**Background**

A toy brand sells through supermarket chains and renegotiates its prices with us every year. It wants a battery toy for children from three years: a white humanoid athlete robot that walks over a smooth floor, lifts a pair of dumbbells, plays a tune and flashes its lights. Children will grab it while it runs, and parents will change the cells. We are a toy factory with moulding, printing, a toolroom and assembly lines. Outside suppliers cover turned parts, castings, stampings, springs, circuit boards, motors and sewn goods.

**Goals**

- Walk at 15 mm/s or more on fresh cells.
- Lift both dumbbells together through at least 60 degrees, 15 to 30 times a minute.
- One control on the body with three choices: off, walk and lift, or lift on the spot.
- Lights in the eyes, chest and shoulders, and a tune, whenever it moves.
- If the legs are held or an arm is forced, the limb gives way and works again afterwards.
- Stand on a slope of 8 degrees all through the lift.

**Constraints**

- 100,000 a year.
- Factory cost of at most US$6 without cells, with a yearly reduction expected.
- Packed with its arms down, it fits a space 300 mm high, 170 mm wide and 125 mm deep.
- Mass of 320 g with cells.
- 4.5 V from AA cells to IEC size LR6 (up to 14.5 mm across and 50.5 mm long). It draws 2.1 W at most and runs three hours on a set.
- ISO 8124-1 and IEC 62115. The cells are reached only with a tool, and a cell put in backward does no harm.
- Indoor use on smooth floors. No lubrication or adjustment by the user.

## Design

**Walking without falling over**

The first question is how it walks. If it lifts its feet, its whole weight must stand on one foot at a time. I want the legs 50 mm apart and the feet 43 mm wide, so each foot's inner edge is 3.5 mm from the robot's middle. The weight would then fall outside the standing foot, and the body would have to rock at every step. I keep both feet on the floor instead. Each foot has two rollers, and the legs slide fore and aft in opposition. A pawl lets the front roller turn forward only, so the foot pushed back grips while the other rolls ahead.

A 5 mm crank gives each leg a 10 mm stroke. With 16 ratchet teeth on an 11 mm tyre, one tooth is 2.16 mm of floor, and I count half of that as lost per stroke. A crank turn therefore gains 4 × 5 − 2.16 = 17.8 mm.

**One motor for two jobs**

Two motors would make the three choices easy, but the second adds about 15 g, another gear train and more wiring. The US$6 aim settles it: one 130-size motor drives everything, and its direction chooses the job. A small idler sits on a carrier that it drags round with it. With the motor forward, the idler swings into the leg gear. In reverse it swings 15 degrees away, which leaves 0.9 mm between the tooth tips, and only the arms move. The control is then a plain three-way slide switch.

The motor is rated at 1 mN m, and under the lighter load of both jobs it turns at about 8,000 rpm. Its 9-tooth pinion drives three identical compound gears of 36 and 11 teeth, so one mould serves three places.

- Legs: 4 × (36/11)³ = 140 to 1, so 57 rpm and 17 mm/s.
- Arms: 4 × (36/11)³ × 30/12 = 350 to 1, so 23 lifts a minute.

For the arms I allow 0.02 N m each, or 0.04 N m at the shoulder shaft. A 5 mm crank works an 8 mm lever through a rod. The swing is 2 × asin(5/8) = 77 degrees, and the crank needs about 0.04 × 5/8 = 0.025 N m. With 90 % efficiency at each of five meshes, the motor's rated torque gives 0.2 N m there. For the legs I allow 0.016 N m, which is 3.2 N at the crank pin and nearly the robot's weight; 0.083 N m is available. Both jobs together take about a third of the motor's rated torque.

**When a child holds on**

That reserve is a danger once something is held. Stalled without the board's limit on the current, the motor gives 2.6 mN m, which puts about 29 N on the third 11-tooth pinion. Over 2.65 mm of face at module 0.5, with a form factor near 0.3, that is 73 MPa, more than acetal stands. So the leg gear turns free on a sleeve on its shaft and drives through a toothed dog under a 6 N spring. I expect it to slip at about 0.04 N m. The pinion then sees 5.5 N and 14 MPa, and a held leg pushes with 0.04 N m / 5 mm = 8 N in mid-stroke, and harder near the stroke's ends.

Each shoulder has a similar clutch with 15 N of spring, which should slip near 0.1 N m. The fist is 65 mm from the shoulder, so an arm gives way at about 1.5 N. Clips on the shoulder shaft take the spring push, so it loads no bearing. A lug on each arm's hub stops the arm before its lamp leads wind up.

**Carrying the legs**

Each leg hangs on a ribbed acetal carrier that slides on two hardened 2 mm rods, 25 mm apart. The crank pin runs in an upright slot, so the carrier takes only the fore-and-aft part of its motion. The rods sit in gusseted lugs on the gearbox halves, with pegs in the torso behind their ends. That costs two slides in each gearbox mould, but it holds rods and crank bearings in the same pieces.

**Cells as ballast**

The dumbbells hang 53.5 mm ahead of the shoulder axis, and 65 mm as the lift carries them past its height. Cells in the legs would need wires across the sliding hips, so I stand three side by side in the back, 26.3 mm behind the axis. Their 69 g gives 1,815 g mm against 1,300 g mm at most from two 10 g dumbbells. A low heel runs round each rear roller and reaches 35 mm back.

The door has two hooks below and a captive screw above. Beside each plus button, moulded lips stand 0.5 mm ahead of it, so the flat end of a reversed cell can't touch. The largest LR6 fits: the cells stand 14.6 mm apart for 14.5 mm, and one 50.5 mm long leaves its spring 3.4 mm.

**Shells, works and moulds**

At 100,000 a year, injection moulding suits nearly everything. The shells are ABS, 1.2 mm thick to hold the mass down, with 1.6 degrees of draft on outer faces. Head, torso, arms, legs and feet are each two halves parted on their seam. Panel lines and raised armour are in the moulds, which saves separate trim pieces. Visor and lenses are polycarbonate, so light passes. Gears, cranks, clutches and rollers are acetal, which runs on steel pins and bends without cracking. The dumbbell bars are ABS, so that cement holds the weights on them. One crank serves both legs and the arm drive, one roller serves four places, and one weight half serves eight.

The crank shafts are 3 mm drawn hexagon steel, pressed into moulded bores 2.91 mm across flats. They carry torque without keys and stop on the floors of blind bores. Motor, switch, speaker, lamps, pins, clips and screws are bought.

**Wires and assembly**

The board is screwed to the front of the gearbox with its sockets forward, so every plug goes in by sight. The shoulder lamps' leads pass through the arm hubs with slack for the swing. The eye leads run down the square neck. The chest's leads have a loop of 100 mm, so the front shell can lie beside the robot while it is plugged in.

The gearbox is built first, with the right leg's crank, then the other cranks, shoulder shaft, rod and board. Legs and arms are hung on it. The whole goes into the back shell, the neck is laid in, and the front shell closes over it with five screws from behind. Each bar comes with its upper weight cemented on, and the halves of the lower weights are cemented round the bars last. For service, those five screws open the torso.

**Check against the brief**

- Walking speed: 17 mm/s by calculation; grip and slip are to be tested.
- Lift: the angle is met, at 77 degrees against 60. The rate, 15 to 30 a minute, is met by calculation and is to be tested: 23 a minute with both jobs, and 25 with the arms alone, where the motor turns at 8,700 rpm. A motor that gave its 1 mN m at 8,000 rpm would reach 12,400 rpm there, or 35 lifts, so this one is wound for 9,100 rpm unloaded. If that varies by 10 %, the lifts stay below 28 a minute and walking keeps the 7,100 rpm that it needs.
- Three choices on one control: met, 2 mm apart on one slider.
- Lights and tune: to be tested. Five lamps and a speaker are in place and wired; on the board, two diodes feed them from whichever motor lead is plus.
- Limbs that give way: to be tested, since both slip torques depend on friction. Past its end stop an arm no longer yields, and that is a miss: 90 N on the fist puts 90 × 65 / 12.65 = 460 N on the lug, or 96 MPa over the 4.8 mm² that meets the stop, about twice what ABS stands. The screw bosses beside the lug leave no room to thicken it, so a stop that outlasts a child's pull has to be worked out.
- Slope: I estimate 10 degrees through the lift, to be tested. With the arms clicked to a stop it is nearer 8. These are limits for tipping: facing downhill, it can roll forward. That is a miss: the front rollers need a drag of over 3.6 N × sin 8° = 0.5 N together, which walking must overcome. The front tyre that pushes carries only about 0.9 N, so how much drag its grip can beat has to be worked out by trial.
- Space: met, 267 mm high of 300, 149 mm wide of 170 over the dumbbells and about 110 mm deep of 125 with a leg fully back.
- Mass: missed. I estimate 365 g, 45 g over. The walls are already thin, and I keep the clutches and steel rods. Will the brand accept 365 g, or must the figure shrink, with new shells?
- Power: about 0.18 A for the motor and 0.2 A for lights and tune, or 0.38 A × 4.5 V = 1.7 W in normal running, to be tested. A jammed motor would pass 2.1 W, so the board caps the current at 0.46 A, or 0.46 × 4.5 = 2.07 W. That leaves 1.4 % for the limiter's tolerance and for fresh cells above 1.5 V each, so a lower setting has to be worked out that still clears a slipping leg clutch. With the legs held, the clutch slips when the motor gives about 0.6 mN m, arms included. That takes 0.21 A, or 0.41 A in all. A 12 N spring would reach the cap before it slipped.
- Running time: three hours needs about 0.38 × 3 = 1.1 Ah from the cells, to be tested.
- Upkeep: nothing is left for the user to oil or adjust, since the acetal runs dry and springs re-engage the clutches. Wear is to be tested, above all where acetal runs on acetal.
- Safety standards: to be tested. The door needs a tool and reversed cells make no contact. A loose dumbbell bar fits the small-parts cylinder tilted, and weights that only snapped on would free it at about 11 N. So they are cemented round it, in front of a head at each end. Two walls of a weight grip the bar over about 69 mm², so a pull of 90 N puts 1.3 MPa on the cement, which must hold through the pull test. The model below has neither the rollers' drag nor the stronger arm stops yet, and they, the costing and the brand's answer on the mass hold up its release.
- Cost: not costed, so neither the US$6 nor the yearly reduction is shown. Pieces, bought parts and assembly time have to be priced before release. The single motor, the shared gears, cranks and rollers, and the moulded-in trim serve the US$6 aim.

Two more spots need watching. The toe screw's boss passes less than 1 mm from the front tyre. A hard sideways push on a foot brings the hip plate against the torso, which is meant to happen before the carrier yields. The carrier's bending up to that contact has still to be calculated.

design.py (build123d, millimetres) builds the pieces and their assembly, and ends with product, the parts list, where each made piece names the folder of its shop programs. Its other words: bodies: what moves as one, the first standing still; joins: how the copies of a body hold; joints: a tree, each at 0 in the pose drawn; holds_by: the pair that keeps a setting, or hand, or load; stops: copies that meet at the end of a range; loops: pins that close a linkage; couples: gears, screws, belts and cables; followers: pushed along until they touch; rolls: how it runs on the floor; springs: their two ends; cables: drawn only; order: each copy with the way it comes from, and how far; show: about six seconds of the product at work; along: threaded on before the wire is fixed; yearly: how many are made in a year; spec: the ratings, loads, sizes and flows of such a product; drives: what moves each axis; tools: tool points with their payload. Part 1 of 3:

FILE: design.py
"""Athlete toy robot: one motor walks it on ratchet rollers and lifts its dumbbells."""

import math
from bisect import bisect
from functools import cache
from itertools import accumulate

from build123d import *


# ---------------------------------------------------------------- sizes
WALL = 1.2  # under the raised panels
DRAFT = math.tan(math.radians(1.6))  # outer faces
RIB_DRAFT = math.tan(math.radians(0.7))  # ribs, bosses and bores
ETCH = 0.28  # depth of the panel lines
PIN_D, HEX, HEX_SEAT = 2, 3, 2.91  # steel pins, and shafts across flats with the bores that they are pressed into
PIN_SEAT, KNURL_D, KNURL_L = 2.1, 2.18, 2.5  # moulded holes for the pins, and the knurled ends that grip in them
PIN_PLAY, RUN, END_PLAY = 0.07, 0.1, 0.2  # a side: on steel pins, between mouldings, along an axis
SCREW_D, SCREW_HEAD, SCREW_L = 2.3, 4.4, 8
PIN_SCREW_D, PIN_SCREW_HEAD, PIN_SCREW_L, WASHER_T = 1.7, 3.2, 5, 0.3
PILOT_R, CLEAR_R, BOSS_R, WELL_R, TUBE_R, WELL_FLOOR = 0.91, 1.25, 2.2, 2.4, 3.55, 1.6
LAMP_D, LAMP_SEAT = 3, 3.14
INNER, OUTER = -1, 1
PLUS_X, INWARD, BACKWARD, FORWARD, UP, DOWN = (1, 0, 0), (-1, 0, 0), (0, 1, 0), (0, -1, 0), (0, 0, 1), (0, 0, -1)

# Helmet. Rows: z, left, right, front, back, fullness
HELMET_SEAM = -1
HELMET = [(216, -9, 9, -21, 10, 2), (218, -13, 13, -24.5, 14, 2), (222, -17.5, 17.5, -26.5, 18, 1.9), (229, -21.8, 21.8, -27.5, 21.5, 1.9), (238, -23.4, 23.4, -27.5, 23, 1.9),
          (246, -22.9, 22.9, -26.3, 22.3, 2), (254, -19.7, 19.7, -22, 18.8, 2), (260, -14.2, 14.2, -16, 13.3, 2), (263.6, -7.8, 7.8, -9.3, 7, 2), (265, -2.6, 2.6, -4, 2, 2)]
CREST = [(-5.6, 251), (5.6, 251), (6, 272), (-6, 272)]
CREST_HOLLOW = [(-4.4, 258), (4.4, 258), (4.8, 272), (-4.8, 272)]
BROW_STRIP = [(-3, 241), (3, 241), (5, 253), (-5, 253)]
CHIN_GUARD = [(-8, 217.5), (8, 217.5), (13, 223), (13, 228.3), (7.5, 227.6), (0, 230.3), (-7.5, 227.6), (-13, 228.3), (-13, 223)]
BROW_RIM, MOUTH = [(-18.7, 238), (18.7, 238), (18.7, 240.2), (-18.7, 240.2)], [(-3.3, 222.6), (3.3, 222.6), (3.3, 223.5), (-3.3, 223.5)]
HELMET_LINES = [((10.3, 252.5), (10.3, 259.5)), ((17.6, 242.5), (16.2, 248.5))]  # on the crown and the temple
EAR = [(20.3, 231), (28, 226), (28, 252), (18.3, 249), (20.3, 241)]
EAR_SIDE = [(-8.8, 226), (5.7, 226), (10.8, 252), (-13.9, 252)]  # y, z: the ear panels end in blunt faces, front and back
VISOR = [(-18, 238.3), (-17.6, 233), (-15, 230.6), (-7.5, 229.2), (0, 232), (7.5, 229.2), (15, 230.6), (17.6, 233), (18, 238.3)]
EYE_X, EYE_Y, EYE_Z, EYE_RING = 8.5, -16, 234.2, (2.3, 3.2)
NECK_HALF, NECK_FLANGE_Z = 7.5, 212.5
HELMET_SCREWS = [(0, 252), (0, 225)]

# Torso, parted at y = 0. Rows as for the helmet
TRUNK = [(130, -25, 25, -18.5, 19, 4), (134, -26.3, 26.3, -20, 20, 4), (153, -26.5, 26.5, -21.5, 20.5, 4), (159, -25.6, 25.6, -21.5, 20.5, 3.6), (166, -26.5, 26.5, -23, 21.5, 3.4),
         (178, -31, 31, -26.5, 23, 3.2), (190, -34.6, 34.6, -31, 24.5, 3.2), (200, -35.6, 35.6, -32.5, 26, 3.3), (208, -35.7, 35.7, -30.5, 27, 3.4), (215, -35.6, 35.6, -25.5, 27.5, 3.6),
         (221, -35, 35, -18, 27, 4), (225.5, -33, 33, -9, 23, 4)]
NECK_FLOOR = 215.3
NECK_VALLEY = [(-11.5, NECK_FLOOR), (11.5, NECK_FLOOR), (19.5, 220), (24, 232), (-24, 232), (-19.5, 220)]
# Faceted armour. Rows: z, half the face, its depth, half the base, its depth
SHIELD = [(141.5, 4.5, 25, 8.5, 22), (144.5, 6.6, 29.6, 9.5, 23), (162, 7, 29.6, 11.5, 22), (168, 9.5, 30, 15.5, 22.5), (173, 13.5, 30.75, 18.5, 23.5), (198, 15.5, 37, 22.5, 29.5), (204, 15, 38.5, 22, 30), (209, 14, 34, 20, 27), (214, 12, 24.5, 18, 21)]
APRON = [(111.5, 3.5, 19, 7, 14), (116, 7.3, 23, 10, 17), (129.5, 8, 25.3, 10.6, 18), (135, 11, 25.8, 17.5, 21.5), (153, 13, 26.3, 19.5, 23), (156.5, 11.5, 22.5, 18, 19.5)]
SEAT = [(111.5, 3.5, 13, 7.15, 9), (116, 7.3, 17, 10.15, 12), (129.5, 8, 21, 10.6, 15), (135, 11, 22.5, 16, 17), (149, 12, 23, 17, 18)]
PECTORAL = [(23.5, 207), (32.3, 205), (32.3, 191), (27.5, 174), (22, 168), (18.5, 169), (21, 178), (24, 194)]
PECTORAL_VENT = [(25.5, 194), (26, 188.5), (29.5, 193), (29.7, 198)]
COLLAR_STRAP = [(17.5, 209.5), (22, 208.6), (27, 212), (27, 221.5), (22.5, 221.5), (17.5, 216.5)]
COLLAR_SLIT = [(27.8, 211.5), (29, 211.5), (29, 219.5), (27.8, 219.5)]
COLLAR_LINES = [((3.3, 213.5), (3.3, 216.5)), ((8.5, 213.5), (8.5, 216.5)), ((14.5, 215.7), (13.3, 217.7)), ((17.6, 217.5), (16.4, 219.5))]  # they run back along the neck's valley
BELT_Z, BELT_LINE_X = (157.5, 166), 16
CHEST_LENS_Z, CHEST_LENS_Y, CHEST_LENS_R, CHEST_TILT, CHEST_PEG = 185, -33.75, 11.6, 14.04, 9.6
CHEST_PEG_R, CHEST_PEG_HOLE_R = 0.9, 1  # the cement fills the gap
SOUND_HOLES = [(1.9 * (i - 1.5), CHEST_LENS_Z + 1.9 * (k - 1.5)) for i in range(4) for k in range(4)]
CHEST_ARC, CHEST_WING = (14.3, 15.1), [(10.6, 195.2), (14.6, 199.2), (19, 195)]
CHEST_LAMP = (0, -31.2, 191)
SPEAKER_D, SPEAKER_Y, SPEAKER_Z = 27, -25.3, 185.5
SLIDER_Z, SLIDER_TRAVEL, SLIDER_D, SWITCH_FACE, SWITCH_SIZE = 151.3, 4, 6.1, -26.4, (8, 6, 16)
BOARD_SIZE, BOARD_T, BOARD_CORNER, BOARD_Y, BOARD_Z, BOARD_HOLES, BOARD_HOLE_R = (42, 24), 1, 1, -14.6, 199, [(-8.6, 1), (8.6, 1)], 1.35  # its back is to the gearbox
WIRE_CLIP = (-18, -21.3, 182)
TORSO_SCREWS = [(28.4, 188, -2, 16), (-28.4, 188, -2, 16), (26.2, 218.2, 0, 14), (-26.2, 218.2, 0, 14), (0, 121, -5, 16)]  # x, z, y of the joint, depth of the pilot
# Cell bay for three IEC LR6 (AA) cells, 14.5 x 50.5 at most
CELL_D, CELL_L, CELL_PITCH, CELL_Y, BAY_Z = 14.3, 50.3, 14.6, 26.3, 180
BAY_FLOOR, BAY_FACE, BAY_HALF, BAY_LONG = 19, 35, 22.2, 28
CONTACT_T, CONTACT_AT, CONTACT_H, CONTACT_EDGE, CONTACT_BARB, TAG_X, TAG_L = 0.25, 27.55, 12.5, (0.85, 22), 0.29, (18.15, 20.35), 4.5
BUTTON_R, BUTTON_H, CELL_SPRING_D, CELL_SPRING_WIRE = 2.5, 0.7, (7.5, 4.5), 0.5  # the springs press with 2.9 N on the shortest cell, 4 N on the longest
PLATE_FACE = CONTACT_AT - CONTACT_T
CELL_SPRING_L = 2 * PLATE_FACE - BUTTON_H - CELL_L
DOOR_Z, DOOR_SCREW_Z, HOOK_X = (146.9, 214.3), 210.6, 11
DOOR_SCREW_L, DOOR_NECK_D, DOOR_NECK_L, DOOR_HOLE_D = 10, 1.6, 4.6, 1.9

# Arms. The seam runs through the shoulder lens and the fist. Rows: z, front, back, inside, outside, fullness
SHOULDER_Z, ARM_FACE, ARM_PAD = 205, 37, 2
FIST_X, FIST_Y, FIST_Z, FIST_HALF = 58.5, -53.5, 167.5, 9.8
LENS_BEADS, LENS_RISE, BEAD_R = [(0, 1), (2.4, 6), (4.8, 12)], 2, 0.8  # rings of beads: radius, count
LENS_X, LENS_Z, LENS_Y, LENS_TILT, LENS_R, LENS_FLANGE = 51, 210.3, -19.6, 15, 6.7, (-2.9, -1.5)
ARM_SEAM = [(182.5, FIST_X), (199, LENS_X)]
SHOULDER = [(186, -11, 11, 40, 62, 2.4), (189, -14.8, 14.8, 35.5, 64, 2.5), (196, -18.8, 18.8, 31.5, 66, 2.5), (205, -20.2, 20.2, 30, 67, 2.5), (213, -18.6, 18.6, 31, 65.5, 2.5),
            (220, -13.8, 13.8, 34, 60.5, 2.4), (223.5, -8, 8, 39, 56.3, 2.3), (225, -3, 3, 45.5, 53.8, 2.2)]
PAULDRON = [(192, -10, 11, 50, 69, 3.2), (196, -13, 14, 50, 70.2, 3.2), (204, -14, 15.5, 46, 69.8, 3.2), (213, -11.5, 13.5, 46, 67.5, 3.1), (219.5, -7, 8, 46, 59, 3)]
UPPER_ARM = [(172, -8.5, 8.5, 47, 66, 3), (181, -9, 9, 45.5, 65.5, 3), (190, -9.3, 9.3, 44, 62.5, 3)]
GUSSET, GUSSET_Y = [(ARM_FACE, 186.5), (56, 186.5), (43.5, 203), (41, 223), (ARM_FACE, 223)], (8.4, 9.4)
ELBOW_R, ELBOW_X = 12.5, (43.5, 68.5)
FOREARM = [(-40.5, 160.3, 174.7, 50.5, 66.5, 3), (-35, 158, 177, 48, 68.5, 3), (-27, 155.5, 180, 45.8, 70, 3), (-17, 154.5, 181.3, 45.5, 70.5, 3), (-11, 156, 179.5, 47, 69.3, 3), (-6, 159, 176, 49, 66, 3)]  # y, bottom, top, ...
WRIST = [(-49, 161.3, 173.7), (-37, 161.3, 173.7)]
FINGER_PITCH = 4.7
ARM_SCREWS = [(-24.5, FIST_Z, INNER, 9), (-42.3, FIST_Z, INNER, 7), (9, 203, OUTER, 13)]  # y, z, the half that takes the head, depth of the pilot
# Dumbbells. Rings: radius, height
RINGS, COLLAR, NUB, PEG_AT = [(16.2, 4.9), (13.5, 4.6), (11.1, 4.5), (8.8, 4.2)], (6.5, 2.3), (3.3, 4.2), (6.6, 6.8)
# The bar has a cross section; each end is a neck with a head, and the halves of a weight close round it. Heights are from the fist's face
BAR_HALF, BAR_T, BAR_ROOT, BAR_NECK, CATCH, BAR_END = 3.75, 2.4, 7.2, 2.95, 16.9, 19

# Legs, parted at LEG_X. Rows: z, front, back, inside, outside, fullness
LEG_X = 25
THIGH = [(88.5, -15.5, 12.5, 13.5, 37.5, 2.8), (93, -17.5, 14.5, 12.5, 38, 2.8), (108, -18.7, 17, 12.2, 36.8, 3), (123, -17.3, 16.5, 12.2, 35.2, 3), (129, -14.5, 15, 12.6, 34, 3)]
KNEE = [(71, -13, 10, 14.7, 35.3, 4), (82, -14.5, 10.5, 14.5, 35.5, 4), (92, -13.5, 10, 15, 35, 4)]
KNEE_AT, KNEE_R, KNEE_X = (2, 81), 11.8, (9, 40.5)
SHIN = [(29, -25.5, 24, 4.6, 47, 2.5), (36, -25.6, 24.5, 4.4, 47.5, 2.5), (48, -23, 23, 6, 45.8, 2.5), (62, -18.3, 18.5, 9, 42, 2.6), (71, -16.3, 14.5, 11.2, 39.3, 2.8), (75.5, -15.2, 12, 12.8, 37.5, 3)]
CALF = [(30.2, -11, 13, 20, 48.3, 2.8), (40, -13.5, 15.5, 20, 49.5, 2.8), (50, -13.5, 16, 20, 50.3, 2.8), (59, -11.5, 13.5, 20, 48, 2.7), (67, -7, 8.5, 20, 39, 2.5)]
GUARD_HALF, GUARD_RISE, GUARD_Z, KNEE_LINES = 13.5, 0.8, (29.8, 73.5), (79, 84)
SHIN_PANELS = [(1.5, [(4.5, 40, 44.5), (2.2, 43, 51), (3.2, 59.5, 66.5)]), (1.9, [(1.1, 60, 66)])]  # height above the shin; half width, bottom and top
HIP_PLATE, HIP_PLATE_X = [(-12.5, 119), (12.5, 119), (14, 136), (11, 158), (-11, 158), (-14, 136)], (27.5, 32.8)
THIGH_SCREWS, ANKLE_SCREWS = [(-8, 106), (8, 106)], [(-9, 38), (9, 38)]
# Feet. Sections: x from the middle, toe, heel, bottom, top
SOLE = [(0, -41, 26, 1.5, 19), (11, -40.7, 24.5, 1.8, 18.7), (21.5, -29, -7, 2.1, 18.4)]
HEEL = [(0, 14, 35, 1.7, 13.2), (8.8, 14.2, 34.7, 1.92, 13), (11.5, 15, 29.6, 2, 12.9)]  # round the rear roller
INSTEP = [[(0, -39.5, 23.5, 28.8), (6.5, -39.2, 23.2, 28.6)], [(0, -38.6, 22, 28.1), (10.7, -38, 21, 27.8)], [(0, -37, 15, 27.4), (11.8, -36.5, 14, 27.1), (15.5, -33.6, 7, 26.8)], [(0, -33, 4, 26.4), (16.3, -31.8, 2.5, 26), (19.8, -28.5, -6, 24.3)]]
FOOT_SCREWS, ANKLE_T, TONGUE_Z = [(-8, -34.8, 12.5), (-2, -2, 10)], 1.5, (27.7, 42.7)
ROLLER_Y, ROLLER_R, ROLLER_HALF, TYRE_SEAT, TYRE_W, AXLE_L = (-29.6, 27.5), 5.5, 7, 4, 10, 20  # it stands on a slope of 10 degrees all through the lift, and of 8 with the arms clicked to a stop
RATCHET_TEETH, RATCHET_R, RATCHET_FACE, PAWL_AT, PAWL_BACK, PAWL_W, PAWL_LIFT, PAWL_STOP_R = 16, (3.6, 4.4), 77, (7.3, 5.2), 1.3, 2.4, 15, 1.1


def polar(at, radius, angle):
    return (at[0] + radius * math.cos(math.radians(angle)), at[1] + radius * math.sin(math.radians(angle)))


def bearing_of(a, b):
    return math.degrees(math.atan2(b[1] - a[1], b[0] - a[0]))


# Gear train; places are (y, z), angles run from +y toward +z
MODULE, SLOW_MODULE, SHIFT, BACKLASH = 0.5, 0.6, 0.35, 0.16
Z_MOTOR, Z_WHEEL, Z_PINION, Z_IDLER, Z_LEG, Z_SLOW, Z_ARM = 9, 36, 11, 17, 36, 12, 30
WHEEL_W, PINION_W, GEAR_L, LEVEL, FIRST_LEVEL, ARM_TEETH_X, LEG_TEETH_X = 2.4, 3.1, 5.95, 3, 4.5, (-5.3, -1.9), (-1.7, 1.1)
STAGE = MODULE * (Z_WHEEL + Z_PINION) / 2
LEG_AXIS, THIRD_AXIS, SHOULDER_AXIS = (0, 145), (-4.5, 160), (0, SHOULDER_Z)
SECOND_AXIS = polar(THIRD_AXIS, STAGE, 44)
FIRST_AXIS = polar(SECOND_AXIS, STAGE, 90)
MOTOR_AXIS = polar(FIRST_AXIS, MODULE * (Z_MOTOR + Z_WHEEL) / 2, 90)
ARM_AXIS = polar(SECOND_AXIS, SLOW_MODULE * (Z_SLOW + Z_ARM) / 2, 156)
IDLER_SHIFT, IDLER_W, IDLER_AXLE_R, IDLER_EYE_R, SWING_T, SWING_L, IDLER_SWING, STOP_R = 0.3, 2.7, 1.8, 3.1, 2.6, 4.35, 15, 1.9
DRAG_WIRE, DRAG_D, DRAG_COILS, DRAG_FREE, DRAG_L = 0.3, 4.5, 3, 5.4, 2.6  # 1 N
IDLER_X, IDLER_ARM, IDLER_REACH = FIRST_LEVEL - 2 * LEVEL - 0.05, MODULE * ((Z_PINION + Z_IDLER) / 2 + 2 * IDLER_SHIFT), MODULE * (Z_IDLER + Z_LEG) / 2
_span = math.dist(THIRD_AXIS, LEG_AXIS)
IDLER_ANGLE = bearing_of(THIRD_AXIS, LEG_AXIS) - math.degrees(math.acos((IDLER_ARM**2 + _span**2 - IDLER_REACH**2) / (2 * IDLER_ARM * _span)))
IDLER_AXIS = polar(THIRD_AXIS, IDLER_ARM, IDLER_ANGLE)
MOTOR_FACE, MOTOR_SIZE, MOTOR_BOSS_R, MOTOR_BOSS_L = 2.5, (20, 15, 25), 3, 1.6
# Gearbox, parted at x = 0
CASE_X, CASE_WALL, GEAR_PIN_X = 12, 1.1, (-10, 12)
CASE = [(-16.6, 132), (16.6, 132), (16.6, 211), (-5, 211), (-9, 188), (-19.3, 181), (-19.3, 164), (-17.4, 152)]
CASE_SCREWS = [(10.5, 205), (10.7, 139), (-10.7, 139)]
JOURNAL_R, SHOULDER_JOURNAL_R, JOURNAL_X, HUB_R, THRUST_R = 2.6, 3, 8.5, 3.2, 4.3
EAR_X, EAR_Y, EAR_Z = 23, 10, 176
# Cranks, rod and lever
THROW, LEVER, WEB_X, CRANK_PIN_R, CRANK_PIN_X = 5, 8, (12.3, 14.6), 1.8, 18.4
CRANK_FLOOR, ARM_GEAR_FLOOR = 13.6, -10.9  # floors of the blind bores, on which the shafts stop
CRANK_SHAFT_L, CLUTCH_SHAFT_L = CRANK_FLOOR - ARM_GEAR_FLOOR, 2 * CRANK_FLOOR
_span = math.dist(ARM_AXIS, SHOULDER_AXIS)
_offset = math.sqrt(LEVER**2 - THROW**2)
ROD_L = math.sqrt(_span**2 - _offset**2)
ROD_ANGLE = bearing_of(ARM_AXIS, SHOULDER_AXIS) + math.degrees(math.asin(_offset / _span))
CRANK_PIN, LEVER_PIN = polar(ARM_AXIS, -THROW, ROD_ANGLE), polar(ARM_AXIS, ROD_L - THROW, ROD_ANGLE)
LEVER_ANGLE, ARM_SWING = bearing_of(SHOULDER_AXIS, LEVER_PIN), 2 * math.degrees(math.asin(THROW / LEVER))
# Leg carriers on their guide rods. The lugs bear 95 N fore and aft on a foot; pushed sideways, the hip plate meets the torso before the carrier yields
GUIDE_X, GUIDE_Z, GUIDE_L, LUG_Y, CARRIER_HALF, CARRIER_T = 17, (135, 160), 32, (13.2, 16.2), 8, 2.6
CARRIER_RIB_Y, CARRIER_RIB_X = (2.2, 5.8), (-2.9, 5.5)
# Shoulder clutches: 15 N of spring on 30 degree flanks slips at about 0.1 N m, five times what a loaded arm asks
CLUTCH_X, CLUTCH_TEETH, CLUTCH_H, CLUTCH_FLANK, CLUTCH_R, DOG_X = 28.5, 6, 0.8, 30, (3.9, 5.4), 22.6
SLEEVE_R, SLEEVE_X, KEY_R, KEY_W = 2.7, 25, 3.35, 1.6
SHOULDER_SHAFT_L, SHAFT_CHAMFER = 78, 0.5
CLIP_GROOVE, CLIP_D, CLIP_T, GROOVE_W = 2.3, 6, 0.6, 0.65  # for DIN 6799 clips
HUB_JOURNAL_R, HUB_FLANGE_R, HUB_FLANGE_X, HUB_LUG_R, HUB_LUG_HALF, HUB_ANGLE = 9, 11, (30.5, 32.6), 13.8, 3, 210
HUB_SCREW_R, HUB_WIRE_R, SPIGOT_R = 6.4, 6.7, 2.2
SPRING_WIRE, SPRING_D, SPRING_COILS, SPRING_FREE = 0.8, 8.6, 3.5, 14
SPRING_L = DOG_X - WEB_X[1]
# Leg clutch, with the same teeth: 6 N of spring slips at about 0.04 N m, 2.5 times what walking asks, and keeps the gear teeth under 15 MPa
LEG_CLIP_X, LEG_FLANGE_X, LEG_CLUTCH_X, LEG_SLEEVE_R, LEG_DOG_T, LEG_DOG_ANGLE, CLUTCH_WASHER_T = 7.6, -6, -0.5, 3.5, 2, 30, 0.8
LEG_SPRING_WIRE, LEG_SPRING_COILS, LEG_SPRING_FREE, LEG_SPRING_X = 0.6, 2, 10, (LEG_CLUTCH_X + LEG_DOG_T, LEG_CLIP_X - CLUTCH_WASHER_T)
LEG_SPRING_L = LEG_SPRING_X[1] - LEG_SPRING_X[0]


# ---------------------------------------------------------------- shapes that several pieces use
# "axes" names three directions: along, across, and the mould's pull.


def spot(axes, *values):
    named = dict(zip(axes, values))
    return Vector(named["X"], named["Y"], named["Z"])


def common(a, b):
    return Part(a.intersect(b).solids())


def block(x, y, z):
    """A box between the given pairs of limits."""
    x, y, z = sorted(x), sorted(y), sorted(z)
    return Solid.make_box(x[1] - x[0], y[1] - y[0], z[1] - z[0], Plane((x[0], y[0], z[0])))


def turned(profile, at=(0, 0, 0), way=(0, 0, 1)):
    """A body of revolution from (radius, height) points; it is closed to its axis if the outline doesn't close itself."""
    ring = [(0, profile[0][1]), *profile, (0, profile[-1][1])] if profile[0] != profile[-1] else profile[:-1]
    ring = [p for p, q in zip(ring, ring[1:] + ring[:1]) if p != q]
    face = Face(Wire.make_polygon([(r, 0, h) for r, h in ring]))
    return Solid.revolve(face, 360, Axis.Z).moved(Plane(at, z_dir=way).location * Rot(0, 0, 37))


def post(radius, at, way, length, draft=RIB_DRAFT):
    """A round post that has this radius at its tip and grows toward its root."""
    return turned([(radius, 0), (radius + length * draft, length)], at, way)


def contour(points, inset, radius, axes, height):
    """A polygon with round corners, moved in by inset."""
    pairs = list(zip(points, points[1:] + points[:1]))
    hand = math.copysign(1, sum(a[0] * b[1] - a[1] * b[0] for a, b in pairs))
    ways = [(Vector(*b) - Vector(*a)).normalized() for a, b in pairs]
    corners = []
    for k, p in enumerate(points):
        u, v = ways[k - 1], ways[k]
        nu, nv = Vector(-u.Y, u.X) * hand, Vector(-v.Y, v.X) * hand
        mitre, bend = (nu + nv) / (1 + nu.dot(nv)), math.copysign(1, u.cross(v).Z * hand)
        tip, r = Vector(*p) + mitre * inset, radius[k] if isinstance(radius, (list, tuple)) else radius
        if r:
            r = max(r - bend * inset, 0.25) * bend
            centre = tip + mitre * r
            corners.append([centre - nu * r, centre - mitre.normalized() * r, centre - nv * r])
        else:
            corners.append([tip])
    corners = [[spot(axes, p.X, p.Y, height) for p in c] for c in corners]
    edges = []
    for c, d in zip(corners, corners[1:] + corners[:1]):
        edges += [Edge.make_three_point_arc(*c), Edge.make_line(c[-1], d[0])] if len(c) > 1 else [Edge.make_line(c[0], d[0])]
    return Wire(edges)


def plate(points, levels, axes, radius=0):
    """An outline carried along the pull through levels of (height, inset)."""
    return Solid.make_loft([contour(points, inset, radius, axes, height) for height, inset in levels], ruled=True)


def oblong(a, b):
    return [(a[0], b[0]), (a[1], b[0]), (a[1], b[1]), (a[0], b[1])]


def drafted(points, tip, root, axes, radius=0, draft=RIB_DRAFT):
    """A rib, or the steel of a pocket: the outline at its tip, growing toward its root."""
    return plate(points, [(tip, 0), (root, -abs(root - tip) * draft)], axes, radius)


def flipped(points):
    return [(-a, b) for a, b in points]


def both(points):
    return [points, flipped(points)]


def stroke(a, b, width):
    """The outline of a straight panel line."""
    side = bearing_of(a, b) + 90
    return [polar(a, width / 2, side), polar(a, -width / 2, side), polar(b, -width / 2, side), polar(b, width / 2, side)]


def faired(rows, count=160):
    """Many rows on smooth curves that pass through the given ones and never overshoot them."""
    steps = [math.hypot(b[0] - a[0], max(abs(v - u) for u, v in zip(a[1:4], b[1:4]))) for a, b in zip(rows, rows[1:])]
    rates = [[(v - u) / h for u, v in zip(a, b)] for a, b, h in zip(rows, rows[1:], steps)]
    slopes = [rates[0], *([2 * p * q / (p + q) if p * q > 0 else 0 for p, q in zip(a, b)] for a, b in zip(rates, rates[1:])), rates[-1]]
    run, out = [0, *accumulate(steps)], []
    for i in range(count):
        s = run[-1] * i / (count - 1)
        k = min(bisect(run, s), len(steps)) - 1
        t, h = (s - run[k]) / steps[k], steps[k]
        out.append([(1 + 2 * t) * (1 - t) ** 2 * a + t * (1 - t) ** 2 * h * p + t * t * (3 - 2 * t) * b + t * t * (t - 1) * h * q for a, b, p, q in zip(rows[k], rows[k + 1], slopes[k], slopes[k + 1])])
    return out


def spread(points, run, count):
    """Points at even steps of run."""
    out = []
    for i in range(count):
        s = run[-1] * i / (count - 1)
        k = min(bisect(run, s), len(run) - 1) - 1
        t = (s - run[k]) / (run[k + 1] - run[k])
        out.append([u + (v - u) * t for u, v in zip(points[k], points[k + 1])])
    return out


def arch(along, low, high, base, crown, fullness, slope, axes):
    """Half a section: from low to high across, rising from base to crown, with sides that lean in by slope."""
    middle, half, rise = (low + high) / 2, (high - low) / 2, crown - base
    lean, fine = min(slope * abs(rise), 0.5 * half), []
    for k in range(121):
        c, s = math.cos(k * math.pi / 120), abs(math.sin(k * math.pi / 120))
        r = (abs(c) ** fullness + s**fullness) ** (-1 / fullness)
        fine.append((middle + (half - lean * r * s) * r * c, base + rise * r * s))
    run = [0, *accumulate(math.dist(a, b) for a, b in zip(fine, fine[1:]))]
    points = [spot(axes, along, *p) for p in spread(fine, run, 13)]
    ways = [spot(axes, 0, -lean, way * rise).normalized() * (run[-1] / 12) for way in (1, -1)]
    return Wire([Edge.make_spline(points, ways, parameters=list(range(13)), scale=False), Edge.make_line(points[-1], points[0])])


def arm_seam(z):
    (z0, x0), (z1, x1) = ARM_SEAM
    return x0 + (x1 - x0) * min(max((z - z0) / (z1 - z0), 0), 1)


@cache
def half_space(seam, side, pull):
    """All that lies on one side of a parting."""
    if seam is arm_seam:
        line = [(x, z) for z, x in [(-50, FIST_X), *ARM_SEAM, (350, LENS_X)]]
        return plate([*line, (side * 200, 350), (side * 200, -50)], [(-200, 0), (200, 0)], "XZY")
    return block(*[(seam, side * 400) if axis == pull else (-400, 400) for axis in "XYZ"])


@cache
def _hull(rows, depth, side, axes, seam):
    rows = faired([(r[0], -r[1], r[2], side * r[4 if side > 0 else 3], r[5]) for r in rows])
    ends = (rows[0][0] + depth + 0.3 * (depth < 0), rows[-1][0] - depth - 0.3 * (depth < 0))
    stretch, pick, fine = (ends[1] - ends[0] + 0.3) / (rows[-1][0] - rows[0][0]), min if depth >= 0 else max, []
    for row in rows:
        along = ends[0] - 0.15 + (row[0] - rows[0][0]) * stretch
        near = [(r, math.copysign(math.sqrt(depth**2 - (r[0] - along) ** 2), depth)) for r in rows if abs(r[0] - along) < abs(depth)] or [(row, 0)]
        fine.append([along, *(pick(r[i] - d for r, d in near) for i in (1, 2, 3)), row[4]])
    run = [0, *accumulate(math.hypot(b[0] - a[0], max(abs(v - u) for u, v in zip(a[1:4], b[1:4]))) for a, b in zip(fine, fine[1:]))]
    rows, wires = spread(fine, run, min(max(round(run[-1] / 4), 7), 22)), []
    level = seam if callable(seam) else lambda along: seam
    for k, r in enumerate(rows):
        a, b = rows[max(k - 1, 0)], rows[min(k + 1, len(rows) - 1)]
        steep = min(math.hypot(1, max(abs(b[1] - a[1]), abs(b[2] - a[2])) / (b[0] - a[0])), 4)
        wires.append(arch(r[0], -r[1], r[2], level(r[0]) - side * 0.9, side * r[3], r[4], DRAFT * steep, axes))
    first, last, reach = level(ends[0]), level(ends[1]), 60
    gable = [(ends[0] - 20 * DRAFT, first - side * 20), (ends[1] + 20 * DRAFT, last - side * 20), (ends[1] - reach * DRAFT, last + side * reach), (ends[0] + reach * DRAFT, first + side * reach)]
    trim = common(plate(gable, [(-300, 0), (300, 0)], axes[0] + axes[2] + axes[1]), half_space(seam, side, axes[2]))
    return common(Solid.make_loft(wires), trim)


def hull(rows, depth, side, axes, seam):
    """One side of a smooth body through rows, taken this depth under its skin; its ends have draft."""
    return _hull(tuple(rows), depth, side, axes, seam)


def torso_seam(depth, side):
    """The torso's room reaches a little past its parting."""
    return -0.3 * side if depth == WALL else 0


def facets(rows, depth, side):
    """Faceted armour that stands out from the torso's parting, taken this depth under its skin."""
    wires = []
    for k, (z, face, face_y, base, base_y) in enumerate(rows):
        near = [rows[i] for i in (k - 1, k + 1) if 0 <= i < len(rows)]
        steep = [sum(math.hypot(1, (r[i] - rows[k][i]) / (r[0] - z)) for r in near) / len(near) for i in (2, 3)]
        end = (k == 0) - (k == len(rows) - 1)
        half = [(base - depth * steep[1] + 1.5 * DRAFT * base_y, -1), (base - depth * steep[1], base_y - depth * 0.55), (face - depth * 0.45, face_y - depth * steep[0])]
        wires.append(Wire.make_polygon([(x, side * y, z + end * (depth + y * DRAFT)) for x, y in half + flipped(half[::-1])]))
    return common(Solid.make_loft(wires, ruled=True), half_space(torso_seam(depth, side), side, "Y"))


def drum(at, radius, seam, face, depth):
    """Half a barrel about x, from the seam out to its bevelled face."""
    side, r, h = math.copysign(1, face - seam), radius - depth, abs(face - seam) - depth
    return turned([(r, 0), (r - h * DRAFT, h - 2 + depth * 0.4), (r - h * DRAFT - 2 + depth * 0.4, h)], (seam, *at), (side, 0, 0))


def stencil(points, seam, side, axes, radius=0, reach=42):
    """The outline of a raised panel, carried out from the seam with draft."""
    return plate(points, [(seam, -0.2), (seam + side * reach, reach * RIB_DRAFT - 0.2)], axes, radius)


def etching(outlines, under, near, far, axes):
    """The steel of panel lines and shallow recesses: these outlines, down to the body under them."""
    return [s for points in outlines for s in drafted(points, near, far, axes).cut(under).solids()]


def ring_line(at, inner, outer, length):
    """The steel of a round panel line, from a point forward."""
    return turned([(inner, 0), (outer, 0), (outer + length * RIB_DRAFT, length), (inner - length * RIB_DRAFT, length), (inner, 0)], at, FORWARD)


# A screwed joint lies at a point; "way" leads toward the screw's head.
def boss(at, way, length=34):
    return post(BOSS_R, at, -Vector(way), length)


def pilot(at, way, depth):
    return turned([(PILOT_R + 0.3, -0.5), (PILOT_R + 0.3, 0), (PILOT_R, 0.3), (PILOT_R - depth * 0.009, depth)], at, -Vector(way))


def tube(at, way, length=40):
    return post(TUBE_R, Vector(at) - Vector(way) * 0.8, way, length)


def socket(at, way):
    return turned([(BOSS_R + 0.4, -0.81), (BOSS_R + 0.1, -0.5), (BOSS_R + 0.08, 0)], at, way)


def well(at, way, floor=WELL_FLOOR, length=42, hole=CLEAR_R):
    return turned([(hole, -0.3), (hole, floor), (WELL_R, floor), (WELL_R + length * RIB_DRAFT, length)], at, way)


def hollow(room, features, beyond):
    """The room that is left between inner features, and what of these stands out past the seam."""
    return room.cut(*features), [s for f in features if (part := f.intersect(beyond)) for s in part.solids()]


# ---------------------------------------------------------------- head
FRONT, BACK = -1, 1


def helmet_hull(depth, side):
    return hull(HELMET, depth, side, "ZXY", HELMET_SEAM)


def neck(side):
    """The square neck and the flange that the torso traps."""
    reach = side * NECK_HALF
    return [drafted(oblong((-NECK_HALF, NECK_HALF), (NECK_FLANGE_Z + 0.4, HELMET[0][0] + 1)), reach, HELMET_SEAM, "XZY"),
            drafted(oblong((-NECK_HALF - 2, NECK_HALF + 2), (NECK_FLANGE_Z, NECK_FLANGE_Z + 1.2)), reach + side * 2, HELMET_SEAM, "XZY")]


def helmet_notches(side):
    """The way of the eyes' wires, down the neck and out at its front."""
    bore = drafted(oblong((WALL - NECK_HALF, NECK_HALF - WALL), (NECK_FLANGE_Z - 2, HELMET[0][0] + 3)), side * (NECK_HALF - WALL), HELMET_SEAM - side, "XZY")
    return [bore] + [drafted(oblong((-4.5, 4.5), (NECK_FLANGE_Z - 1.5, NECK_FLANGE_Z + 1.7)), -12, 0, "XZY")] * (side == FRONT)


def crest_hollow(side):
    return common(helmet_hull(-0.4, side), stencil(CREST_HOLLOW, HELMET_SEAM - side, side, "XZY"))


def helmet_joints():
    return [(x, HELMET_SEAM - 6, z) for x, z in HELMET_SCREWS]


def helmet_wells(side):
    return [drafted(VISOR, -8, -32, "XZY", 0.8)] if side == FRONT else [well(at, BACKWARD) for at in helmet_joints()]


def helmet_half(side):
    panels = [(1.9, CREST)] + [(0.8, BROW_STRIP), (0.8, CHIN_GUARD), (0.9, BROW_RIM)] * (side == FRONT)
    inner = [(boss if side == FRONT else tube)(at, BACKWARD) for at in helmet_joints()]
    room, stubs = hollow(helmet_hull(WALL, side), inner, half_space(HELMET_SEAM, -side, "Y"))
    with BuildPart() as shell:
        add(helmet_hull(0, side))
        for height, outline in panels:
            add(common(helmet_hull(-height, side), stencil(outline, HELMET_SEAM - side, side, "XZY")))
        for outline in both(EAR):
            add(common(helmet_hull(-0.9, side), common(stencil(outline, HELMET_SEAM - side, side, "XZY"), plate(EAR_SIDE, [(-30, 0), (30, 0)], "YZX"))))
        add(neck(side))
        add(room, mode=Mode.SUBTRACT)
        add(crest_hollow(side), mode=Mode.SUBTRACT)
        if side == FRONT:
            add(etching([MOUTH, *(outline for line in HELMET_LINES for outline in both(stroke(*line, 0.9)))], helmet_hull(ETCH, side), -7, -30, "XZY"), mode=Mode.SUBTRACT)
            add([pilot(at, BACKWARD, depth) for at, depth in zip(helmet_joints(), (14, 18))], mode=Mode.SUBTRACT)
        else:
            add(stubs)
            add([socket(at, BACKWARD) for at in helmet_joints()], mode=Mode.SUBTRACT)
        add(helmet_notches(side) + helmet_wells(side), mode=Mode.SUBTRACT)
    return shell.part


def make_helmet_front():
    return helmet_half(FRONT)


def make_helmet_back():
    return helmet_half(BACK)


def make_visor():
    """A smoked pane with a rim that is cemented behind the window, and a socket and a ring for each eye's lamp."""
    eyes = [(side * EYE_X, EYE_Y, EYE_Z) for side in (1, -1)]
    with BuildPart() as visor:
        add(common(helmet_hull(WALL + 0.05, FRONT), plate(VISOR, [(-10.5, -1.2), (-30, -0.9)], "XZY", 0.8)))
        add(common(helmet_hull(0.45, FRONT), plate(VISOR, [(-10.8, 0.1), (-30, 0.35)], "XZY", 0.8)))
        add(helmet_hull(WALL + 1.2, FRONT).cut(*[post(2.7, at, (0, -1, 0), 12) for at in eyes]), mode=Mode.SUBTRACT)
        add([lamp_seat(at, (0, -1, 0), 5.6) for at in eyes], mode=Mode.SUBTRACT)
        add([ring_line(at, *EYE_RING, 14).cut(helmet_hull(0.45 + ETCH, FRONT)) for at in eyes], mode=Mode.SUBTRACT)
    return visor.part


def lamp_seat(at, way, depth):
    return turned([(LAMP_SEAT / 2 + 0.3, -0.2), (LAMP_SEAT / 2 + 0.3, 0), (LAMP_SEAT / 2, 0.3), (LAMP_SEAT / 2, 2.7), (LAMP_SEAT / 2 - 0.05, depth)], at, way)


# ---------------------------------------------------------------- torso
def trunk(depth, side):
    return hull(TRUNK, depth, side, "ZXY", torso_seam(depth, side))


def valley(depth, side):
    return plate(NECK_VALLEY, [(-side, DRAFT - depth), (side * 45, -45 * DRAFT - depth)], "XZY", [5, 5, 5, 0, 0, 5])


def bay_outline(grow=0):
    return oblong((-BAY_HALF - grow, BAY_HALF + grow), (BAY_Z - BAY_LONG - grow, BAY_Z + BAY_LONG + grow))


@cache
def torso_skin(depth, side):
    if side == FRONT:
        armour = [facets(SHIELD, depth, side), facets(APRON, depth, side)]
    else:
        pack = oblong((-BAY_HALF - 1.7, BAY_HALF + 1.7), (DOOR_Z[0] - 4, 217.5))
        armour = [facets(SEAT, depth, side), plate(pack, [(BAY_FACE - depth, depth), (2, depth - 0.5)], "XZY", 3)]
    return trunk(depth, side).fuse(*armour).cut(valley(depth, side))


def torso_notches(side):
    """Openings in the seam: neck, shoulders, and the slots in which the leg carriers run."""
    slot = oblong((GUIDE_X + CARRIER_RIB_X[0] - 0.4, GUIDE_X + CARRIER_RIB_X[1] + 0.4), (129.6, 132.2))
    return [drafted(oblong((-NECK_HALF - 0.2, NECK_HALF + 0.2), (NECK_FLOOR - 2.5, NECK_FLOOR + 1)), side * (NECK_HALF + 0.1), -side, "XZY"),
            *[turned([(HUB_JOURNAL_R + 2 * RUN, 32), (HUB_JOURNAL_R + 2 * RUN, ARM_FACE)], (0, *SHOULDER_AXIS), (hand, 0, 0)) for hand in (1, -1)],
            *[drafted(outline, side * (CARRIER_RIB_Y[1] + THROW + 0.7), -side, "XZY") for outline in both(slot)]]


def thrust_pads(side):
    """Flat faces for the flanges of the shoulder hubs."""
    pad = oblong((HUB_FLANGE_X[1] + 0.35, 40), (SHOULDER_Z - HUB_FLANGE_R, SHOULDER_Z + HUB_FLANGE_R))
    return [drafted(outline, 0, side * 30, "XZY", draft=0.01) for outline in both(pad)]


def rod_stops(side):
    """Pegs that back the ends of the guide rods."""
    return [post(1.1, (hand * GUIDE_X, side * (LUG_Y[1] + 0.1), z), (0, side, 0), 9) for hand in (1, -1) for z in GUIDE_Z]


def torso_joints():
    return [(x, y, z) for x, z, y, depth in TORSO_SCREWS]


def chest_plane():
    return Plane((0, CHEST_LENS_Y, CHEST_LENS_Z), x_dir=(1, 0, 0), z_dir=(0, -math.cos(math.radians(CHEST_TILT)), -math.sin(math.radians(CHEST_TILT))))


def chest_pegs():
    return [chest_plane().from_local_coords((0, v, 0)) for v in (CHEST_PEG, -CHEST_PEG)]


def sound_holes():
    return [turned([(0.5, 0), (0.5, 12)], (x, -28, z), (0, -1, 0)) for x, z in SOUND_HOLES]


def torso_front_wells():
    window = oblong((-SLIDER_D / 2 - 0.2, SLIDER_D / 2 + 0.2), (SLIDER_Z - SLIDER_D / 2 - 0.35, SLIDER_Z + SLIDER_TRAVEL + SLIDER_D / 2 + 0.35))
    return [plate(window, [(-27.4, 0), (-29, 0), (-29.9, -0.8)], "XZY", 3.1)]


def make_torso_front():
    wide, deep, tall = SWITCH_SIZE
    switch_z, grip = SLIDER_Z + SLIDER_TRAVEL / 2, SWITCH_FACE + deep - 1
    speaker_seat = turned([(SPEAKER_D / 2 + 0.3, 0), (SPEAKER_D / 2 + 1.2, 0), (SPEAKER_D / 2 + 1.4, 16), (SPEAKER_D / 2 - 1, 16), (SPEAKER_D / 2 - 0.8, 2), (SPEAKER_D / 2 + 0.05, 2), (SPEAKER_D / 2 + 0.07, 0.3), (SPEAKER_D / 2 + 0.3, 0)], (0, SPEAKER_Y + 2, SPEAKER_Z), (0, -1, 0))
    wire_gap = drafted(oblong((-2, 2), (SPEAKER_Z + 10, SPEAKER_Z + 17)), SPEAKER_Y - 4, -20, "XZY")
    switch_pocket = [drafted(outline, grip, -31, "XZY", draft=0.01) for outline in both(oblong((wide / 2 + 0.13, wide / 2 + 1.3), (switch_z - 2.5, switch_z + 2.5)))]
    for way in (1, -1):
        switch_pocket += [drafted(oblong((-2.2, 2.2), (switch_z + way * (tall / 2 + 0.1), switch_z + way * (tall / 2 + 1.2))), grip, -31, "XZY", draft=0.01),
                          drafted(oblong((-1.8, 1.8), (switch_z + way * (tall / 2 - 1.3), switch_z + way * (tall / 2 + 0.6))), SWITCH_FACE, -31, "XZY")]
    clip_x, clip_y, clip_z = WIRE_CLIP
    wire_clip = [drafted(oblong((clip_x - 1.5, clip_x + 0.7), (clip_z + way * 1.35, clip_z + way * 2.35)), clip_y + 2.8, -31, "XZY", draft=0.01) for way in (1, -1)]
    inner = [boss(at, BACKWARD) for at in torso_joints()] + thrust_pads(FRONT) + rod_stops(FRONT) + switch_pocket + wire_clip + [speaker_seat.cut(wire_gap), post(2.6, CHEST_LAMP, (0, -1, 0), 6)]
    shield_lines = [*both(stroke((6.3, 168.3), (10, 172.5), 1.2)), *(outline for line in zip(CHEST_WING, CHEST_WING[1:]) for outline in both(stroke(*line, 0.9))),
                    [(-5.3, 162.5), (5.3, 162.5), (6.3, 165), (4.8, 167.7), (-4.8, 167.7), (-6.3, 165)], [(-3, 201), (3, 201), (4.6, 203.5), (-4.6, 203.5)]]
    arc = common(ring_line((0, -34, CHEST_LENS_Z), *CHEST_ARC, 6), drafted(oblong((-12, 12), (CHEST_WING[0][1], 201)), -33, -41, "XZY")).cut(facets(SHIELD, ETCH + 0.03, FRONT))
    collar_lines = [common(drafted(outline, -10, -30, "XZY"), valley(ETCH, FRONT)) for line in COLLAR_LINES for outline in both(stroke(*line, 0.9))]
    apron_lines = [oblong((-6.3, 6.3), (139.8, 140.8)), oblong((-4.6, 4.6), (136.6, 137.6)), [(-6.3, 133), (0, 128.4), (6.3, 133), (6.3, 131.6), (0, 127), (-6.3, 131.6)], *[stroke((x, 117.5), (x, 125), 0.9) for x in (-3, 0, 3)]]
    trunk_lines = [s for line in (COLLAR_SLIT, stroke((BELT_LINE_X, BELT_Z[0] + 1.5), (BELT_LINE_X, BELT_Z[1]), 0.9), oblong((13.5, 23.5), (BELT_Z[0], BELT_Z[0] + 0.9))) for s in both(line)]
    with BuildPart() as shell:
        add(torso_skin(0, FRONT))
        for outline in both(PECTORAL) + both(COLLAR_STRAP):
            add(common(trunk(-1, FRONT), stencil(outline, -8, FRONT, "XZY")).cut(valley(0.3, FRONT)))
        add(turned([(CHEST_LENS_R + 0.15, -0.5), (CHEST_LENS_R + 1.9, -0.5), (CHEST_LENS_R + 1.3, 0.9), (CHEST_LENS_R + 0.7, 0.9), (CHEST_LENS_R + 0.15, -0.5)], chest_plane().origin, chest_plane().z_dir))
        add(etching(shield_lines, facets(SHIELD, ETCH, FRONT), -22, -42, "XZY") + etching(apron_lines, facets(APRON, ETCH, FRONT), -20, -30, "XZY"), mode=Mode.SUBTRACT)
        add(etching(trunk_lines, trunk(ETCH, FRONT), -8, -36, "XZY") + etching(both(PECTORAL_VENT), trunk(0.15, FRONT), -15, -36, "XZY"), mode=Mode.SUBTRACT)
        add([arc, *collar_lines], mode=Mode.SUBTRACT)
        add(torso_skin(WALL, FRONT).cut(*inner), mode=Mode.SUBTRACT)
        add([pilot((x, y, z), BACKWARD, depth) for x, z, y, depth in TORSO_SCREWS], mode=Mode.SUBTRACT)
        add([lamp_seat(CHEST_LAMP, (0, -1, 0), 6), *sound_holes(), *[turned([(CHEST_PEG_HOLE_R, -2.5), (CHEST_PEG_HOLE_R, 1)], at, (0, -1, 0)) for at in chest_pegs()]], mode=Mode.SUBTRACT)
        add(torso_notches(FRONT) + torso_front_wells(), mode=Mode.SUBTRACT)
    return shell.part


def bay_turn(end):
    """The two ends of the cell bay are alike, one turned half round."""
    return Pos(0, 0, BAY_Z) * Rot(0, 90 - 90 * end, 0) * Pos(0, 0, -BAY_Z)


@cache
def cell_bay():
    """The room of the cells, with the pads and lips between which the contacts slide, and a slot for each terminal's tag.
    A lip stands on either side of each plus button, 0.5 or more ahead of it, so a reversed cell makes no contact"""
    wall, split = BAY_Z + BAY_LONG + 1, CELL_PITCH / 2
    lip, lip_x = (BAY_Z + PLATE_FACE - BUTTON_H - 0.5, BAY_Z + PLATE_FACE - 0.2), (split - 1.9, split + 1.9)
    ribs = [oblong((x - 3.2, x + 3.2), (BAY_Z + CONTACT_AT + 0.15, wall)) for x in (-CELL_PITCH, 0, CELL_PITCH)]
    ribs += [oblong((split - 0.5, split + 0.5), (lip[0] + 0.5, wall)), oblong(lip_x, lip), *both(oblong((BAY_HALF - 1.5, BAY_HALF + 1), lip))]
    ribs = [drafted(outline, BAY_FACE - 1.2, BAY_FLOOR - 1, "XZY", draft=0.009) for outline in ribs]
    back = BAY_Z + PLATE_FACE - 0.15  # of the lip that the bridge passes behind: it stands free, so it is a full wall thick and ends at the cells' axes
    ribs += [drafted(flipped(oblong(lip_x, (back - WALL, back))), CELL_Y, BAY_FLOOR - 1, "XZY", draft=0.009)]
    tag = block((TAG_X[0] - 0.15, TAG_X[1] + 0.15), (BAY_FLOOR - WALL - 0.5, BAY_FLOOR + 0.5), (BAY_Z + CONTACT_AT - 0.85, BAY_Z + CONTACT_AT + 0.35))
    dividers = [drafted(outline, BAY_FLOOR + 3.2, BAY_FLOOR - 1, "XZY") for outline in both(oblong((split - 0.6, split + 0.6), (BAY_Z - 18, BAY_Z + 18)))]
    room = drafted(bay_outline(), BAY_FLOOR, BAY_FACE + 1, "XZY").cut(*dividers, *[rib.moved(bay_turn(end)) for rib in ribs for end in (1, -1)])
    return room.fuse(*[tag.moved(bay_turn(end)) for end in (1, -1)])


def torso_back_wells():
    hooks = [block((x - 3.2, x + 3.2), (BAY_FACE - WALL - 0.3, BAY_FACE + 1), (DOOR_Z[0] - 0.1, DOOR_Z[0] + 3.3)) for x in (HOOK_X, -HOOK_X)]
    neck = DOOR_NECK_L - WALL  # the door screw's thread backs out into this counterbore
    door_screw = [turned([(CLEAR_R + 0.1, -0.5), (CLEAR_R + 0.05, neck)], (0, BAY_FACE, DOOR_SCREW_Z), FORWARD), pilot((0, BAY_FACE - neck, DOOR_SCREW_Z), BACKWARD, DOOR_SCREW_L - DOOR_NECK_L + 0.8)]
    return [well(at, BACKWARD) for at in torso_joints()] + hooks + door_screw + [cell_bay()]


def ear_joints():
    return [(hand * EAR_X, EAR_Y, EAR_Z) for hand in (1, -1)]


def make_torso_back():
    stops = [drafted(outline, HUB_LUG_HALF, 30, "XZY") for way in (1, -1) for outline in both(oblong((CLUTCH_X + 0.3, 40), (SHOULDER_Z + way * (HUB_FLANGE_R + 0.5), SHOULDER_Z + way * HUB_LUG_R)))]
    inner = [tube(at, BACKWARD) for at in torso_joints()] + [boss(at, (0, -1, 0), 16) for at in ear_joints()] + thrust_pads(BACK) + rod_stops(BACK) + stops
    inner += [drafted(outline, 13, BAY_FLOOR, "XZY") for z in (164, 203) for outline in both(oblong((CASE_X + 0.15, CASE_X + 1.2), (z, z + 5)))]
    inner += [drafted(bay_outline(WALL), BAY_FLOOR - WALL, BAY_FACE, "XZY"), drafted(oblong((-2.3, 2.3), (BAY_Z + BAY_LONG + 0.5, 216)), BAY_FACE - DOOR_SCREW_L - 0.8, BAY_FACE, "XZY")]
    room, stubs = hollow(torso_skin(WALL, BACK), inner, half_space(0, FRONT, "Y"))
    with BuildPart() as shell:
        add(torso_skin(0, BACK))
        add(room, mode=Mode.SUBTRACT)
        add(stubs)
        add([socket(at, BACKWARD) for at in torso_joints()] + [pilot(at, (0, -1, 0), 7.3) for at in ear_joints()], mode=Mode.SUBTRACT)
        add(torso_notches(BACK) + torso_back_wells(), mode=Mode.SUBTRACT)
    return shell.part

def dome(radius, rise, thickness):
    """Outer and inner body of a lens that stands on z = 0."""
    caps = []
    for r, h, base in ((radius, rise, 0), (radius - 1.5 * thickness, rise - thickness, -0.3)):
        sphere = (r * r + (h - 0.7) ** 2) / (2 * (h - 0.7))
        middle = (r / 2, 0, h - sphere + math.sqrt(sphere**2 - r * r / 4))
        rim = Wire.make_polygon([(0, 0, h), (0, 0, base), (r + 0.25 - base * 0.36, 0, base), (r, 0, 0.7)], close=False)
        caps.append(Solid.revolve(Face(Wire([*rim.edges(), Edge.make_three_point_arc((r, 0, 0.7), middle, (0, 0, h))])), 360, Axis.Z))
    return caps


def make_chest_lens():
    """A clear dome on two pegs, each under a small tab; its holes let the speaker out."""
    outer, inner = (cap.moved(chest_plane().location * Rot(0, 0, 20)) for cap in dome(CHEST_LENS_R - 0.25, 3.2, 1.5))
    with BuildPart() as lens:
        add(outer)
        add([drafted(oblong((-2, 2), (at.Z - 0.8, at.Z + 0.8)), at.Y - 2.1, at.Y - 0.7, "XZY", 0.5, 0.1) for at in chest_pegs()])
        add(inner, mode=Mode.SUBTRACT)
        add([turned([(0.65, -2.3), (CHEST_PEG_R, -2), (CHEST_PEG_R, 1.1)], at, (0, -1, 0)) for at in chest_pegs()])
        add(sound_holes(), mode=Mode.SUBTRACT)
    return lens.part


def make_slider():
    """A ribbed knob over the switch's lever; its flange lies behind the buckle."""
    with BuildPart() as slider:
        with BuildSketch():
            RectangleRounded(SWITCH_SIZE[0] - 0.4, 7, 1)
        extrude(amount=1)
        with BuildSketch(Plane.XY.offset(1)):
            Circle(SLIDER_D / 2)
        extrude(amount=3.1, taper=1)
        with BuildSketch(Plane.XY.offset(4.1)):
            with GridLocations(0, 1.7, 1, 3):
                Rectangle(3.8, 0.9)
        extrude(amount=0.4, taper=15)
        with BuildSketch():
            Rectangle(3.05, 3.05)
        extrude(amount=2.5, mode=Mode.SUBTRACT)
    return slider.part


def door_toes(rise=0):
    return [block((x - 3, x + 3), (BAY_FACE - WALL - 1.3, BAY_FACE - WALL - 0.1 + rise), (DOOR_Z[0] - 1.4, DOOR_Z[0] + (1.4 if not rise else 0))) for x in (HOOK_X, -HOOK_X)]


def make_cell_door():
    """Two hooks below and a captive screw above hold it; its ribs keep the cells down. The screw taps its way through the small hole once, and then hangs in it by its neck"""
    outline = oblong((-BAY_HALF - 1.3, BAY_HALF + 1.3), DOOR_Z)
    with BuildPart() as door:
        add(plate(outline, [(BAY_FACE, 0), (BAY_FACE + 0.8, 0.02), (BAY_FACE + WALL, 0.6)], "XZY", 2.5))
        add([block((x - 3, x + 3), (BAY_FACE - WALL - 0.2, BAY_FACE + 0.3), (DOOR_Z[0], DOOR_Z[0] + 1.4)) for x in (HOOK_X, -HOOK_X)] + door_toes())
        add([drafted(oblong((x - 0.5, x + 0.5), (BAY_Z - 17, BAY_Z + 17)), CELL_Y + CELL_D / 2 + 0.2, BAY_FACE + 0.3, "XZY") for x in (-CELL_PITCH, 0, CELL_PITCH)])
        add([drafted(oblong((-8, 8), (z, z + 1)), BAY_FACE + WALL + 0.4, BAY_FACE + 1, "XZY", draft=0.3) for z in (152, 155, 158)])
        add(post(WELL_R + 0.95, (0, BAY_FACE + WALL + 2, DOOR_SCREW_Z), (0, -1, 0), 2.7, DRAFT))
        add(well((0, BAY_FACE, DOOR_SCREW_Z), BACKWARD, WALL, 6, DOOR_HOLE_D / 2), mode=Mode.SUBTRACT)
    return door.part


# ---------------------------------------------------------------- arms (the left one; the right is its mirror image)


def lens_plane():
    return Plane((LENS_X, LENS_Y, LENS_Z), x_dir=(1, 0, 0), z_dir=(0, -math.cos(math.radians(LENS_TILT)), math.sin(math.radians(LENS_TILT))))


def about_lens(profile):
    return turned(profile, lens_plane().origin, lens_plane().z_dir)


def fist(depth, side):
    outline = oblong((FIST_Y - 11, FIST_Y + 9), (FIST_Z - FIST_HALF, FIST_Z + FIST_HALF))
    wires = []
    for out, front, rest in ((0, 0, 0), (5.5, 0.6, 0.15), (8.6, 2.4, 0.9), (10.2, 5, 2.4)):
        points = [(y + front - rest if y < FIST_Y else y, z) for y, z in outline]
        wires.append(contour(points, rest + depth * min(1, 1.6 - out / 10), 3.6, "YZX", FIST_X + side * out * (1 - depth / 10.2)))
    return Solid.make_loft(wires, ruled=True)


@cache
def arm_skin(depth, side):
    shoulder = hull(SHOULDER, depth, side, "ZYX", arm_seam)
    shoulder = shoulder.cut(half_space(ARM_FACE + depth, INNER, "X")) if side == INNER else shoulder.fuse(hull(PAULDRON, depth, side, "ZYX", arm_seam))
    bezel = about_lens([(LENS_R + 3.6 - depth, -7), (LENS_R + 3.3 - depth, -1.2 - depth * 0.5), (LENS_R + 2.2 - depth * 0.5, -depth - 0.1), (0, 0.3 - depth)])
    wrist = oblong((WRIST[0][0], WRIST[1][0]), WRIST[0][1:])
    return shoulder.fuse(common(bezel, half_space(arm_seam, side, "X")), hull(UPPER_ARM, depth, side, "ZYX", arm_seam), drum((0, FIST_Z), ELBOW_R, FIST_X, ELBOW_X[side > 0], depth),
                         hull(FOREARM, depth, side, "YZX", FIST_X), plate(wrist, [(FIST_X, depth), (FIST_X + side * (7.3 - 1.7 * depth), depth + 0.2)], "YZX"), fist(1.6 * depth, side))


def bar_seat(low, high, side, pull, grow=0):
    """The stepped notch in one half of a shell that takes half of the bar's cross."""
    sizes, axes = (BAR_HALF + RUN + grow, BAR_T / 2 + RUN + grow), {"X": "YZX", "Y": "XZY"}[pull]
    return [drafted(oblong((-wide, wide), (low - 0.1 * k, high + 0.1 * k)), side * deep, -side, axes) for k, (wide, deep) in enumerate((sizes, sizes[::-1]))]


def arm_notches(side, grow=0):
    """The shoulder lens's seat, and the way of the dumbbell's bar through the fist."""
    through = [steel.moved(Pos(FIST_X, FIST_Y, FIST_Z)) for steel in bar_seat(-FIST_HALF - 0.4, FIST_HALF + 0.4, side, "X", grow)]
    return [about_lens([(LENS_R + 0.1 + grow, -2 - grow), (LENS_R + 0.1 + grow, 1)]), *through]


def arm_joints():
    return [((arm_seam(z) + 2 * head, y, z), head, depth) for y, z, head, depth in ARM_SCREWS]


def hub_screws():
    return [polar(SHOULDER_AXIS, HUB_SCREW_R, HUB_ANGLE + way * 90) for way in (1, -1)]


def arm_wells(side):
    """Screw wells, and the holes in the inner half's pad: for the hub's screws, its spigots and its clip."""
    holes = [(at, CLEAR_R) for at in hub_screws()] + [(polar(SHOULDER_AXIS, way * HUB_WIRE_R, HUB_ANGLE), SPIGOT_R + 0.06) for way in (1, -1)] + [(SHOULDER_AXIS, CLIP_D / 2 + 0.3)]
    return [well(at, (head, 0, 0)) for at, head, _ in arm_joints() if head == side] + [turned([(r, -1), (r, ARM_PAD + 0.3)], (ARM_FACE, *at), (1, 0, 0)) for at, r in holes if side == INNER]
